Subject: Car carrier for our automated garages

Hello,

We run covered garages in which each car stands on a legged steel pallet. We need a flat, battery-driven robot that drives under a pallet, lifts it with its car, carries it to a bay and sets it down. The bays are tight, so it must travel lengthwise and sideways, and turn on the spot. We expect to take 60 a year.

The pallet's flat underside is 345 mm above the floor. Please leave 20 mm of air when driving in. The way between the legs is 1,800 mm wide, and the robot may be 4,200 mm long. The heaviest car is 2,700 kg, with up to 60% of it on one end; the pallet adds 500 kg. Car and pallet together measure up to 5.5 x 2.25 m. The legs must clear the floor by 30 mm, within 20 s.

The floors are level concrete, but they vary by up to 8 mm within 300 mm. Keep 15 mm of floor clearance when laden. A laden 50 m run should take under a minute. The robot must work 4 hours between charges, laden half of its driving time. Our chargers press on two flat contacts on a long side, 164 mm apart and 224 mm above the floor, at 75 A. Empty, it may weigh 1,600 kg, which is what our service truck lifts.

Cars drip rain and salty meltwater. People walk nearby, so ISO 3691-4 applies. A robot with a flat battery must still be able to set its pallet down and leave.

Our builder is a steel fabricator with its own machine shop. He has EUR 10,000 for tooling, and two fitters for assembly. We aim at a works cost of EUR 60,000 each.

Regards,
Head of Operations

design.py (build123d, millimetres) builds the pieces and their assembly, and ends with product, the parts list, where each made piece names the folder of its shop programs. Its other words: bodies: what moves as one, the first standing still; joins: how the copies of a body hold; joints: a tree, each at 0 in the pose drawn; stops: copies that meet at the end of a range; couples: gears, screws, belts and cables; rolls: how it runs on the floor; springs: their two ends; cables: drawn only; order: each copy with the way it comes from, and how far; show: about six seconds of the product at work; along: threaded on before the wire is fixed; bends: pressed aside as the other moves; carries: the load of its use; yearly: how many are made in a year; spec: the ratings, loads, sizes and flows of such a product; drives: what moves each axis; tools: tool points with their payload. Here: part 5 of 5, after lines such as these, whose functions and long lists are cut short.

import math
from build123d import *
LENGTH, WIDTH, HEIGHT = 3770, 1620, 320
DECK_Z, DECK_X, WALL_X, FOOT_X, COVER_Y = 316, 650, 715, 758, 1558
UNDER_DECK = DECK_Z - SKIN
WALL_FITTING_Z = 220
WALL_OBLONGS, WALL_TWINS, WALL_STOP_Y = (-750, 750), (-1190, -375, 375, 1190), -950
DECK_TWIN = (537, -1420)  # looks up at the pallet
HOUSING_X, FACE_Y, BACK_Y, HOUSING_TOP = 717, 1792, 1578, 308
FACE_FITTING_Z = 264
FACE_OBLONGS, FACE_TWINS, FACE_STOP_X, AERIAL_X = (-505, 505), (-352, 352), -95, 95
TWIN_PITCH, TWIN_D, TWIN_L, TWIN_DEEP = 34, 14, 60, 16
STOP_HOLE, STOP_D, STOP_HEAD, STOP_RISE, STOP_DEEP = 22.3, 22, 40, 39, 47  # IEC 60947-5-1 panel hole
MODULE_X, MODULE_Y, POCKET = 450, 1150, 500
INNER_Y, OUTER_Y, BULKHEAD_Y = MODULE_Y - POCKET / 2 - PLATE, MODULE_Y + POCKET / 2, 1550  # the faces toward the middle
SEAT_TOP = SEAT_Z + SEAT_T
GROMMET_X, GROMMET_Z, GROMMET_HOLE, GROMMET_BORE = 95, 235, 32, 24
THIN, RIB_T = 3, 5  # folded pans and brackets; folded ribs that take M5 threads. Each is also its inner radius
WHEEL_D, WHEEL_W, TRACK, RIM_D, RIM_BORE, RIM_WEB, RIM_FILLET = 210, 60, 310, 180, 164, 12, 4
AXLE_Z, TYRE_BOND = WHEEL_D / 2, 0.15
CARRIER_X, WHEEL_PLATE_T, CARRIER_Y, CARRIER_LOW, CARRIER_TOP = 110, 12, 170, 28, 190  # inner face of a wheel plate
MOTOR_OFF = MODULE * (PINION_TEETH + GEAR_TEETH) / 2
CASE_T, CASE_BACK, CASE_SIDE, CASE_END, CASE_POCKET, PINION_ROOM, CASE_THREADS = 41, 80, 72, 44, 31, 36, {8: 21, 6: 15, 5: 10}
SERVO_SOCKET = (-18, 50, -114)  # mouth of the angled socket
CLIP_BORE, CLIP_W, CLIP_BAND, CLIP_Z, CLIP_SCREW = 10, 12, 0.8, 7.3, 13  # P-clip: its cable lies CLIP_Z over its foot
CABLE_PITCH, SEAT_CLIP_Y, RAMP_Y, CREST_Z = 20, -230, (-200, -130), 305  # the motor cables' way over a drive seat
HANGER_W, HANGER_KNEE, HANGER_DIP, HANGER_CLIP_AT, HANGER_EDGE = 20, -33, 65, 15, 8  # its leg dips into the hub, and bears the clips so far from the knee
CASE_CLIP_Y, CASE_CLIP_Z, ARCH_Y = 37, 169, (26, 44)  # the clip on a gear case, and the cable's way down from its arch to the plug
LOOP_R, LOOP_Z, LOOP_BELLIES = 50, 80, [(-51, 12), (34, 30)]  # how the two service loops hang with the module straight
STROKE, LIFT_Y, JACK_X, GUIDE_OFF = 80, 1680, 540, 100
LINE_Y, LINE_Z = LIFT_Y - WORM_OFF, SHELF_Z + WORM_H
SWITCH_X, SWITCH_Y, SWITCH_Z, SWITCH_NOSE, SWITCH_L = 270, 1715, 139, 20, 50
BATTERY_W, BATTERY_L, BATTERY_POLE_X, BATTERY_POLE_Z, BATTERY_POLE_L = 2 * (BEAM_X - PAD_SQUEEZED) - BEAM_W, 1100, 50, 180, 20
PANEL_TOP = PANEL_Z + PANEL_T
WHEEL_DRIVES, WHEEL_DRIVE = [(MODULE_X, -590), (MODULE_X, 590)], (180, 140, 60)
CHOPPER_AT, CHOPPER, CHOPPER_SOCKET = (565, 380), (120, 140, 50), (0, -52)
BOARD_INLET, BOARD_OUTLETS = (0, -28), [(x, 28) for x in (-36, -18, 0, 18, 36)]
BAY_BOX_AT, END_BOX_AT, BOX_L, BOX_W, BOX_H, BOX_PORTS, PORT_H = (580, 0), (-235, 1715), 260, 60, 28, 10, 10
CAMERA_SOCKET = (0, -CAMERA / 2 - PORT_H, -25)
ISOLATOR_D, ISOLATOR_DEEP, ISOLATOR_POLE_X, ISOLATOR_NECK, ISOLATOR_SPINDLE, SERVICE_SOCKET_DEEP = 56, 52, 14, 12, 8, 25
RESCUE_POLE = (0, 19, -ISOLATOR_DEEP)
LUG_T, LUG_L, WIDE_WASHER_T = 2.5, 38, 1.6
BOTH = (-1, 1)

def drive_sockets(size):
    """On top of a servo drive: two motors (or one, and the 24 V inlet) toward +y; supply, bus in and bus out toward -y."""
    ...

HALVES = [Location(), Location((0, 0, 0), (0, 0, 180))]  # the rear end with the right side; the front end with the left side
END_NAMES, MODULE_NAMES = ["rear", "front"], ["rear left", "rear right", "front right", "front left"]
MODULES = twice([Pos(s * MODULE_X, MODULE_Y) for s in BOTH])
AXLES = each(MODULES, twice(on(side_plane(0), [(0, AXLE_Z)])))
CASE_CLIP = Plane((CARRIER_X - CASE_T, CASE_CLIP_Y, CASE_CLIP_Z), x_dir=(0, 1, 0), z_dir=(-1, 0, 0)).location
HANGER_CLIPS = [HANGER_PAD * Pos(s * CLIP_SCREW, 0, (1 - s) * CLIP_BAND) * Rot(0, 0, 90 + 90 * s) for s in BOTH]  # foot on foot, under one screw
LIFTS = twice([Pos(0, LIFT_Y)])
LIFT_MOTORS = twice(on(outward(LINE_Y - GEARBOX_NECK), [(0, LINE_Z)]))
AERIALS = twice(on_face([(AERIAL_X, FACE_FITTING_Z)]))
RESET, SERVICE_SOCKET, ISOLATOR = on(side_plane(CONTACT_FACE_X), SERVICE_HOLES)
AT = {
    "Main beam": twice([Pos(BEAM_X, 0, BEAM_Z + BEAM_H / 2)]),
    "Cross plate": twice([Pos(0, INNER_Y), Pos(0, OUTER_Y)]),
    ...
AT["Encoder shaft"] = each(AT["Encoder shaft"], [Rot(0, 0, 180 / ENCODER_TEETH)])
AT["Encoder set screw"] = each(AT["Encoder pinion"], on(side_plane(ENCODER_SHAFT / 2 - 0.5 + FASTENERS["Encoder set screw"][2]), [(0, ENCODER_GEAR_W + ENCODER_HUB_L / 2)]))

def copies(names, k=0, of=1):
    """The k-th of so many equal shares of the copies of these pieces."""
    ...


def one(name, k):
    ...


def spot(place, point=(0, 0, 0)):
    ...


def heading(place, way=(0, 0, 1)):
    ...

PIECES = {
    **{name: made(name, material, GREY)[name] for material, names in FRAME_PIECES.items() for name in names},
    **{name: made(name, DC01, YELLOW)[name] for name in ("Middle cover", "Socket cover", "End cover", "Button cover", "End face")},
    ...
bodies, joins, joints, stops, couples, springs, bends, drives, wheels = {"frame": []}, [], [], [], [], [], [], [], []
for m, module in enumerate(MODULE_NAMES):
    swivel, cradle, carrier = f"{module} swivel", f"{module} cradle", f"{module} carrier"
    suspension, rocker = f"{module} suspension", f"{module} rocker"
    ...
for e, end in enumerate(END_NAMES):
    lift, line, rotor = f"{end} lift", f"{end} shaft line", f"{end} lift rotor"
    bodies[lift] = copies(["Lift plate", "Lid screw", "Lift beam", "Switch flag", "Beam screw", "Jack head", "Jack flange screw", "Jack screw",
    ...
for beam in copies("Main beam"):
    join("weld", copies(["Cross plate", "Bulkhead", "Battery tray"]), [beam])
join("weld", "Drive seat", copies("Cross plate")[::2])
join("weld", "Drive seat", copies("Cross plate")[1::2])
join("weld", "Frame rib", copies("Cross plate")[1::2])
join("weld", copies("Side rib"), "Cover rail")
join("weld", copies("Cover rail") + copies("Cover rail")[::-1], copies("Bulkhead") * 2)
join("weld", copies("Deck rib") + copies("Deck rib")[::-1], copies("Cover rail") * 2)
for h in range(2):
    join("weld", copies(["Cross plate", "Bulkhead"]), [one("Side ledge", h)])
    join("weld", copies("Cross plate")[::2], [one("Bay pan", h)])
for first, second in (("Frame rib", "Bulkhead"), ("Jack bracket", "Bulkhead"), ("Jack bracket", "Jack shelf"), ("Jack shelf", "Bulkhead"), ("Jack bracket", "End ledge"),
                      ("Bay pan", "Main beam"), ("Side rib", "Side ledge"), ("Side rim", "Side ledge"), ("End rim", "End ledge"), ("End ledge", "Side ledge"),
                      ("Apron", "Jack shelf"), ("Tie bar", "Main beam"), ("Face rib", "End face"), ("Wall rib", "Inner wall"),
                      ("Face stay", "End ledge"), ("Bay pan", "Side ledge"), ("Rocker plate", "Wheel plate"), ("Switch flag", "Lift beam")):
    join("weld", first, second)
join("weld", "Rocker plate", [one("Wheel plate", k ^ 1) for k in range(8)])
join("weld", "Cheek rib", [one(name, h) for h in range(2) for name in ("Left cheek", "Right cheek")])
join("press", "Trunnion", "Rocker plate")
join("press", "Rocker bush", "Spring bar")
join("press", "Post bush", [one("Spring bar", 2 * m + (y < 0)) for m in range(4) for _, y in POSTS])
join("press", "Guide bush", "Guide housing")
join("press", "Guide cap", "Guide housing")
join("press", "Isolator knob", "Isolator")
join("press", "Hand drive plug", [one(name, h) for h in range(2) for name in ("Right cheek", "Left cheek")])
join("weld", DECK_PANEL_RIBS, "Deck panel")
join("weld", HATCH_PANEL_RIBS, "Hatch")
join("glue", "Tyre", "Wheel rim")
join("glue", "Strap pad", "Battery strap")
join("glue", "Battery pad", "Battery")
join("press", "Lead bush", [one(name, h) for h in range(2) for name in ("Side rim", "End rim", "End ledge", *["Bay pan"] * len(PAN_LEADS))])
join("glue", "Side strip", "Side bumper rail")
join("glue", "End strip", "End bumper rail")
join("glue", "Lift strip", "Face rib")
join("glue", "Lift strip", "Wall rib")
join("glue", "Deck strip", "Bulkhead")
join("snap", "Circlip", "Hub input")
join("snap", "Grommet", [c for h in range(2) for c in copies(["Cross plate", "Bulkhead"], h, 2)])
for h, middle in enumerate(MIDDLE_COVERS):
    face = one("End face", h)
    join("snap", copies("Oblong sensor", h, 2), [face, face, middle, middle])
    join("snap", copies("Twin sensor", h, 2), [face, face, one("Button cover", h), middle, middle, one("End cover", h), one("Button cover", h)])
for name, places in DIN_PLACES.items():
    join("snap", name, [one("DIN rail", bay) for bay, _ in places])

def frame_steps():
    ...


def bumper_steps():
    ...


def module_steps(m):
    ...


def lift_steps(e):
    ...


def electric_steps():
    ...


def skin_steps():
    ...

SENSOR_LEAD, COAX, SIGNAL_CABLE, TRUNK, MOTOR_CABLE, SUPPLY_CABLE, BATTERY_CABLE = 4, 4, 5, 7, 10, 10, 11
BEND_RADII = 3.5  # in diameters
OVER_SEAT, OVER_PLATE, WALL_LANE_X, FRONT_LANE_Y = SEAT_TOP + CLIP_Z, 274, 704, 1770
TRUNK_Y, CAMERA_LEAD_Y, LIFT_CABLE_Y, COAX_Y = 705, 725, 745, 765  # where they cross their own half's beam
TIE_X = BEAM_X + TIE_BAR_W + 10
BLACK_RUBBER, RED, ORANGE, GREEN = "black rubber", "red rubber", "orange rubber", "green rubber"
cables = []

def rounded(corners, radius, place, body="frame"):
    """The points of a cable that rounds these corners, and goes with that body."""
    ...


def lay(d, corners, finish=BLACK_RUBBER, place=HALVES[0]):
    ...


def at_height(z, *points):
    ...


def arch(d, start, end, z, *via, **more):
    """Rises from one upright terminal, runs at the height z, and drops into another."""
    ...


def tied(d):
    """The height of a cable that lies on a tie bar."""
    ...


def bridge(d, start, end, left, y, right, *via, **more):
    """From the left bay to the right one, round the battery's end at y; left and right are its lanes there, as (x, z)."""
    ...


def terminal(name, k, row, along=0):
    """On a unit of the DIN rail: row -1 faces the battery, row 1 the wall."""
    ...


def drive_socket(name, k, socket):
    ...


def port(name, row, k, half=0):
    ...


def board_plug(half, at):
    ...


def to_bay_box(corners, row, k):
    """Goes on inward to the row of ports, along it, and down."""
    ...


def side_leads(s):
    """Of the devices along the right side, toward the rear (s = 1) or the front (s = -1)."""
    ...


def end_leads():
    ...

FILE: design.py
def lay_wheel_cables(h):
    """From the drive over the seat to the hanger, in a service loop to the far gear case, and in an arch to each servo."""
    bend = BEND_RADII * MOTOR_CABLE
    for m in [(2, 1), (0, 3)][h]:
        module, carrier = MODULES[m], f"{MODULE_NAMES[m]} carrier"
        for s, (x, y), clip, belly in zip(BOTH, drive_sockets(WHEEL_DRIVE), HANGER_CLIPS, LOOP_BELLIES):
            start = (x, WHEEL_DRIVES[1][1] + y - MODULE_Y, PANEL_TOP + WHEEL_DRIVE[2] + PORT_H)
            upper = spot(Pos(0, 0, SEAT_TOP) * clip, (0, -s * CLIP_W / 2, CLIP_Z))  # upper and lower: where the loop leaves its two clips
            lower = spot(HALVES[s > 0] * CASE_CLIP, (0, CLIP_W / 2, CLIP_Z))
            crest = (upper[0], upper[1] - (CREST_Z - upper[2]) / math.tan(math.radians(HANGER_DIP)))
            socket = (s * (CARRIER_X - CASE_T + SERVO_SOCKET[2]), s * (MOTOR_OFF + SERVO_SOCKET[0]), AXLE_Z + SERVO_SOCKET[1])
            to_hanger = [start, *at_height(OVER_SEAT, start, (x, RAMP_Y[0])), *at_height(CREST_Z, (upper[0], RAMP_Y[1]), crest), upper]
            loop = [(*belly, LOOP_Z + LOOP_R), *at_height(LOOP_Z, belly, lower), lower]  # it swings round with the carrier, but is fast only at its ends
            to_plug = [lower, *at_height(lower[2] + CLIP_W + bend, lower, (lower[0], s * ARCH_Y[0])), (socket[0], s * ARCH_Y[1], socket[2]), socket]
            through = rounded(to_hanger, bend, module) + rounded(loop, LOOP_R, module, carrier) + rounded(to_plug, bend, module, carrier)[1:]
            cables.append({"d": MOTOR_CABLE, "finish": ORANGE, "through": through})


def lay_half(h):
    """One bay with its end: motors, trunk, sensors, the drives' supply and bus, and the board's first two outlets."""
    here = {"place": HALVES[h]}
    lay_wheel_cables(h)
    drive, motor, lane = drive_socket("Lift drive", 0, 0), spot(LIFT_MOTORS[0], SERVO_SOCKET), (GROMMET_X - 3, GROMMET_Z + 3)
    lay(MOTOR_CABLE, [drive, *at_height(205, drive, (drive[0], LIFT_CABLE_Y)),
                      *at_height(tied(MOTOR_CABLE), (TIE_X, LIFT_CABLE_Y), (lane[0], LIFT_CABLE_Y), (lane[0], LIFT_CABLE_Y + 45)),
                      *at_height(lane[1], (lane[0], INNER_Y - 25), (lane[0], motor[1])), (motor[0] + 15, *motor[1:]), motor], ORANGE, **here)
    bay, end = port("Bay box", 1, 7), port("End box", 0, 6)
    lay(TRUNK, [bay, *at_height(tied(TRUNK), bay, (bay[0], TRUNK_Y), (-GROMMET_X, TRUNK_Y), (-GROMMET_X, 760)),
                *at_height(GROMMET_Z, (-GROMMET_X, 840), (-GROMMET_X, LINE_Y), end), end], **here)
    camera, stop = spot(AT["Camera"][0], CAMERA_SOCKET), (WALL_X - STOP_DEEP, WALL_STOP_Y + 5, WALL_FITTING_Z)
    from_camera = [camera, (0, CAMERA_LEAD_Y, camera[2]), *at_height(tied(SENSOR_LEAD), (0, CAMERA_LEAD_Y), (400, CAMERA_LEAD_Y)), (MODULE_X, CAMERA_LEAD_Y, OVER_PLATE + 4)]
    from_stop = [stop, (stop[0] - 25, *stop[1:]), *at_height(OVER_PLATE, (stop[0] - 25, stop[1]), (stop[0] - 25, 30 - INNER_Y))]
    x, y, end = BAY_BOX_AT[0] + 4, DECK_TWIN[1], port("Bay box", 1, 9)
    from_deck = [*at_height(UNDER_DECK - TWIN_DEEP + 4, (DECK_TWIN[0] + TWIN_L / 2, y), (x, y), (x, -500)), *at_height(180, (x, -250), (x, end[1] - 25), end), end]
    for corners in (*side_leads(1), *side_leads(-1), *end_leads(), to_bay_box(from_camera, 1, 6), to_bay_box(from_stop, 1, 3), from_deck):
        lay(SENSOR_LEAD, corners, **here)
    front, rear, block = 0, 1, "Power block"
    arch(SUPPLY_CABLE, terminal(block, 0, 1, 40), drive_socket("Wheel drive", rear, 2), 215, **here)
    arch(SUPPLY_CABLE, terminal(block, 0, 1, 0), drive_socket("Lift drive", 0, 2), 230, **here)
    arch(SUPPLY_CABLE, terminal(block, 0, 1, -40), drive_socket("Wheel drive", front, 2), 250, (530, 60), (530, -440), **here)
    feed, chopper = terminal(block, 0, 1, -20), spot(AT["Brake chopper"][0], (*CHOPPER_SOCKET, CHOPPER[2] + PORT_H))
    arch(SUPPLY_CABLE, feed, chopper, 210, (chopper[0], feed[1]), **here)
    arch(SIGNAL_CABLE, drive_socket("Lift drive", 0, 4), drive_socket("Wheel drive", rear, 3), 180, finish=GREEN, **here)
    arch(SIGNAL_CABLE, drive_socket("Wheel drive", rear, 4), drive_socket("Wheel drive", front, 3), 175, (540, 460), (540, -400), finish=GREEN, **here)
    arch(SIGNAL_CABLE, board_plug(0, BOARD_OUTLETS[0]), drive_socket("Lift drive", 0, 1), 165, (255, -280), (255, 470), (360, 470), **here)
    arch(SIGNAL_CABLE, board_plug(0, BOARD_OUTLETS[1]), port("Bay box", 1, 0), 150, (332, -290), (565, -290), **here)


def lay_centre():
    main, charge, right, left = 0, 1, 0, 1
    block, safety = "Power block", "Safety controller"
    # 48 V: from the battery by way of the isolator, to the right bay, from the charging contacts to the battery, and through the breaker to the converter
    near, far, over = 612, 628, tied(BATTERY_CABLE)

    def from_pole(s):
        x = s * BATTERY_POLE_X
        return [*at_height(BATTERY_POLE_Z, (x, BATTERY_L / 2 + BATTERY_POLE_L), (x, near)), (x, near, over)]

    def to_isolator(y, x, s):
        pole = spot(ISOLATOR, (s * ISOLATOR_POLE_X, 0, -ISOLATOR_DEEP))
        return [(TIE_X + 70, y, over), *at_height(244, (420, y), (x, y), (x, 300)), *at_height(pole[2], (x, 200), (x, pole[1])), pole]

    def to_left_bay(y, x, z, end):
        return [*at_height(over, (-TIE_X - 30, y), (x, y - 130)), *at_height(z, (x, y - 230), (x, end[1] + 150), end), end]

    lay(BATTERY_CABLE, from_pole(1) + to_isolator(near, 604, -1), RED)
    lay(BATTERY_CABLE, to_isolator(far, 620, 1)[::-1] + to_left_bay(far, -415, 254, terminal("Contactor", main, -1, 18)), RED)
    lay(BATTERY_CABLE, from_pole(-1) + to_left_bay(near, -392, 266, terminal(block, left, -1, -48)))
    arch(BATTERY_CABLE, terminal("Contactor", main, 1), terminal(block, left, -1, 48), 244, finish=RED)
    bridge(SUPPLY_CABLE, terminal(block, left, -1, 24), terminal(block, right, -1, -24), (292, 244), 662, (292, 281), (-340, -120), finish=RED)
    bridge(SUPPLY_CABLE, terminal(block, left, -1, -24), terminal(block, right, -1, 24), (290, 280), 646, (292, 244))
    for k, (end, z, finish) in enumerate(((terminal("Contactor", charge, 1), 234, RED), (terminal(block, left, 1, 20), 194, BLACK_RUBBER))):
        lug, out = (spot(AT["Cable lug"][k], (0, -reach, 6.5)) for reach in (LUG_L, LUG_L + 40))
        lay(SUPPLY_CABLE, [lug, out, (out[0] + 55, *out[1:]), *at_height(z, (out[0] + 115, out[1]), end), end], finish)
    x, y, lane, end = -BATTERY_POLE_X, -662, -292, terminal("Contactor", charge, -1)
    lay(SUPPLY_CABLE, [*at_height(BATTERY_POLE_Z, (x, -BATTERY_L / 2 - BATTERY_POLE_L), (x, y)), *at_height(tied(SUPPLY_CABLE), (x, y), (10 - TIE_X, y)),
                       *at_height(282, (lane, y), (lane, -450)), *at_height(234, (lane, -300), (lane, end[1]), end), end], RED)
    arch(SIGNAL_CABLE, terminal("Contactor", main, -1, -18), terminal("Breaker", 0, -1), 220, (end[0] - 20, end[1]), finish=RED)
    arch(SIGNAL_CABLE, terminal("Breaker", 0, 1), terminal("Converter", 0, -1, 15), 228, finish=RED)
    arch(SIGNAL_CABLE, terminal(block, left, -1), terminal("Converter", 0, -1, -15), 246, (-370, -140), (-370, 120))
    # 24 V to the boards, and the aerials
    bridge(TRUNK, terminal("Converter", 0, 1, 15), board_plug(right, BOARD_INLET), (364, 254), -596, (318, 188))
    arch(TRUNK, terminal("Converter", 0, 1, -15), board_plug(left, BOARD_INLET), 244)
    x, z = GROMMET_X + 6, GROMMET_Z - 6
    inward_from_face = [(AERIAL_X, FACE_Y - 30, FACE_FITTING_Z), *at_height(z, (AERIAL_X, FACE_Y - 30), (x, LINE_Y), (x, INNER_Y - 20))]
    over_the_beam = (at_height(tied(COAX), (x + 12, COAX_Y + 20), (x + 12, COAX_Y), (TIE_X, COAX_Y)),
                     [(-x, -690, z), *at_height(tied(COAX), (0, -690), (TIE_X, -690))])
    for h, lane in enumerate(((296, 218), (304, 206))):
        radio = terminal("Radio", 0, -1, 8 - 16 * h)
        lay(COAX, [spot(AERIALS[h], (0, 0, -12)), *[spot(HALVES[h], p) for p in inward_from_face], *over_the_beam[h],
                   *at_height(lane[1], (lane[0], over_the_beam[h][-1][1]), radio), radio])
    # the bays' signals and drive buses
    arch(SIGNAL_CABLE, port("Bay box", 1, 8, right), terminal("PLC", 0, 1, 50), 196)
    arch(SIGNAL_CABLE, port("Bay box", 1, 2, right), terminal(safety, 0, 1, -5), 222)
    bridge(SIGNAL_CABLE, port("Bay box", 1, 8, left), terminal("PLC", 0, 1, 30), (306, 248), -640, (308, 264))
    bridge(SIGNAL_CABLE, port("Bay box", 1, 2, left), terminal(safety, 0, 1, -15), (346, 226), -618, (324, 238))
    arch(SIGNAL_CABLE, terminal("PLC", 0, -1, 55), drive_socket("Lift drive", right, 3), 186, finish=GREEN)
    arch(SIGNAL_CABLE, terminal(safety, 0, -1, -15), drive_socket("Wheel drive", 0, 4), 228, (400, -140), finish=GREEN)
    bridge(SIGNAL_CABLE, drive_socket("Lift drive", left, 3), terminal("PLC", 0, -1, -55), (294, 172), -612, (314, 212), finish=GREEN)
    bridge(SIGNAL_CABLE, drive_socket("Wheel drive", 2, 4), terminal(safety, 0, -1, 15), (310, 186), 680, (294, 258), finish=GREEN)
    # the controllers' supply, the contactors' coils, and the links between the controllers
    for outlet, end, z in zip(BOARD_OUTLETS[2:], (terminal("PLC", 0, -1, -25), terminal(safety, 0, -1, -5), terminal("Radio", 0, 1, -8)), (210, 234, 210)):
        arch(SIGNAL_CABLE, board_plug(right, outlet), end, z)
    bridge(SIGNAL_CABLE, terminal("Contactor", main, 1, 25), terminal(safety, 0, -1, 5), (302, 220), -634, (292, 256))
    bridge(SIGNAL_CABLE, terminal("Contactor", charge, 1, 25), terminal("PLC", 0, -1), (292, 270), -606, (314, 232))
    arch(SIGNAL_CABLE, terminal("PLC", 0, 1, -30), terminal("Radio", 0, 1, 8), 208, (514, -80), finish=GREEN)
    arch(SIGNAL_CABLE, terminal("PLC", 0, 1, -55), terminal(safety, 0, 1, 15), 222, finish=GREEN)
    bms, end, y = (0, -BATTERY_L / 2 - PORT_H, BATTERY_POLE_Z), terminal("PLC", 0, -1, 25), -588
    lane = (294, 232)
    lay(SIGNAL_CABLE, [bms, (0, y, bms[2]), *at_height(tied(SIGNAL_CABLE), (0, y), (TIE_X, y)), *at_height(lane[1], (lane[0], y), end), end], finish=GREEN)
    dock, end = spot(AT["Dock sensor"][0], (0, 0, SWITCH_NOSE + THIN - SWITCH_L)), port("Bay box", 1, 1, left)
    lay(SENSOR_LEAD, [dock, *at_height(dock[2], (dock[0] + 30, 0)), *at_height(206, (dock[0] + 45, end[1]), end), end])
    # the reset button and the service socket
    end = port("Bay box", 1, 1, right)
    reset = spot(RESET, (end[1] - RESET.position.Y, 12, -STOP_DEEP))
    lay(SENSOR_LEAD, [reset, *at_height(reset[2], end), end])
    pendant, minus, plus = (spot(SERVICE_SOCKET, (x, y, -SERVICE_SOCKET_DEEP)) for x, y in ((-5, -3), (0, 6), (5, -3)))
    for pin, y, z, end, finish in ((pendant, -22, 240, terminal(safety, 0, 1, 5), GREEN), (minus, 22, 262, terminal(block, right, 1, 20), BLACK_RUBBER)):
        lay(SIGNAL_CABLE, [pin, (pin[0] - 20, *pin[1:]), *at_height(z, (625, y), (540, y), end), end], finish)
    pole = spot(ISOLATOR, RESCUE_POLE)
    lay(SIGNAL_CABLE, [plus, (pole[0] - 22, *plus[1:]), (pole[0] - 22, *pole[1:]), pole], RED)


lay_half(0)
lay_half(1)
lay_centre()

CAR_KG, PALLET_KG = 2700, 500
BOTH_LIFTS = [f"{end} lift" for end in END_NAMES]


def steered(angles):
    """Each module turns by its angle as its two wheels run against each other."""
    move = {f"{module} swivel": angle for module, angle in zip(MODULE_NAMES, angles)}
    for w, (wheel, _) in enumerate(wheels):
        move[wheel] = round(-angles[w // 2] * heading(AXLES[w])[0] * TRACK / WHEEL_D, 1)
    return move


ON_THE_SPOT = [round(math.degrees(math.atan(m.position.Y / m.position.X))) for m in MODULES]

product = {
    "name": "Pallet-lifting car parking AGV",
    "yearly": 60,
    "pieces": PIECES,
    "bodies": bodies,
    "joins": joins,
    "joints": joints,
    "stops": stops,
    "couples": couples,
    "springs": springs,
    "bends": bends,
    "drives": drives,
    "rolls": {"along": [0, 1, 0], "wheels": wheels},
    "tools": [{"on": one("Lift plate", e), "at": spot(LIFTS[e], (0, 0, HEIGHT)), "payload_kg": (CAR_KG + PALLET_KG) / 2} for e in range(2)],
    "carries": [{"on": copies("Lift plate"), "newtons": round((CAR_KG + PALLET_KG) * 9.81, -2)}],
    "cables": cables,
    "order": (frame_steps() + bumper_steps() + [step for m in range(4) for step in module_steps(m)] + lift_steps(0) + lift_steps(1)
              + electric_steps() + skin_steps()),
    "show": [{"move": {"roll": -700}, "seconds": 1.2},
             {"move": dict.fromkeys(BOTH_LIFTS, STROKE), "seconds": 1.2},
             {"move": {"roll": 0}, "seconds": 1.2},
             {"move": steered(ON_THE_SPOT), "seconds": 0.7},
             {"move": steered([90] * 4), "seconds": 0.7},
             {"move": steered([0] * 4), "seconds": 0.6},
             {"move": dict.fromkeys(BOTH_LIFTS, 0), "seconds": 1}],
    "spec": {"size": [WIDTH, LENGTH, HEIGHT], "grams": 1200000, "volts": 48, "run_hours": 4},
}
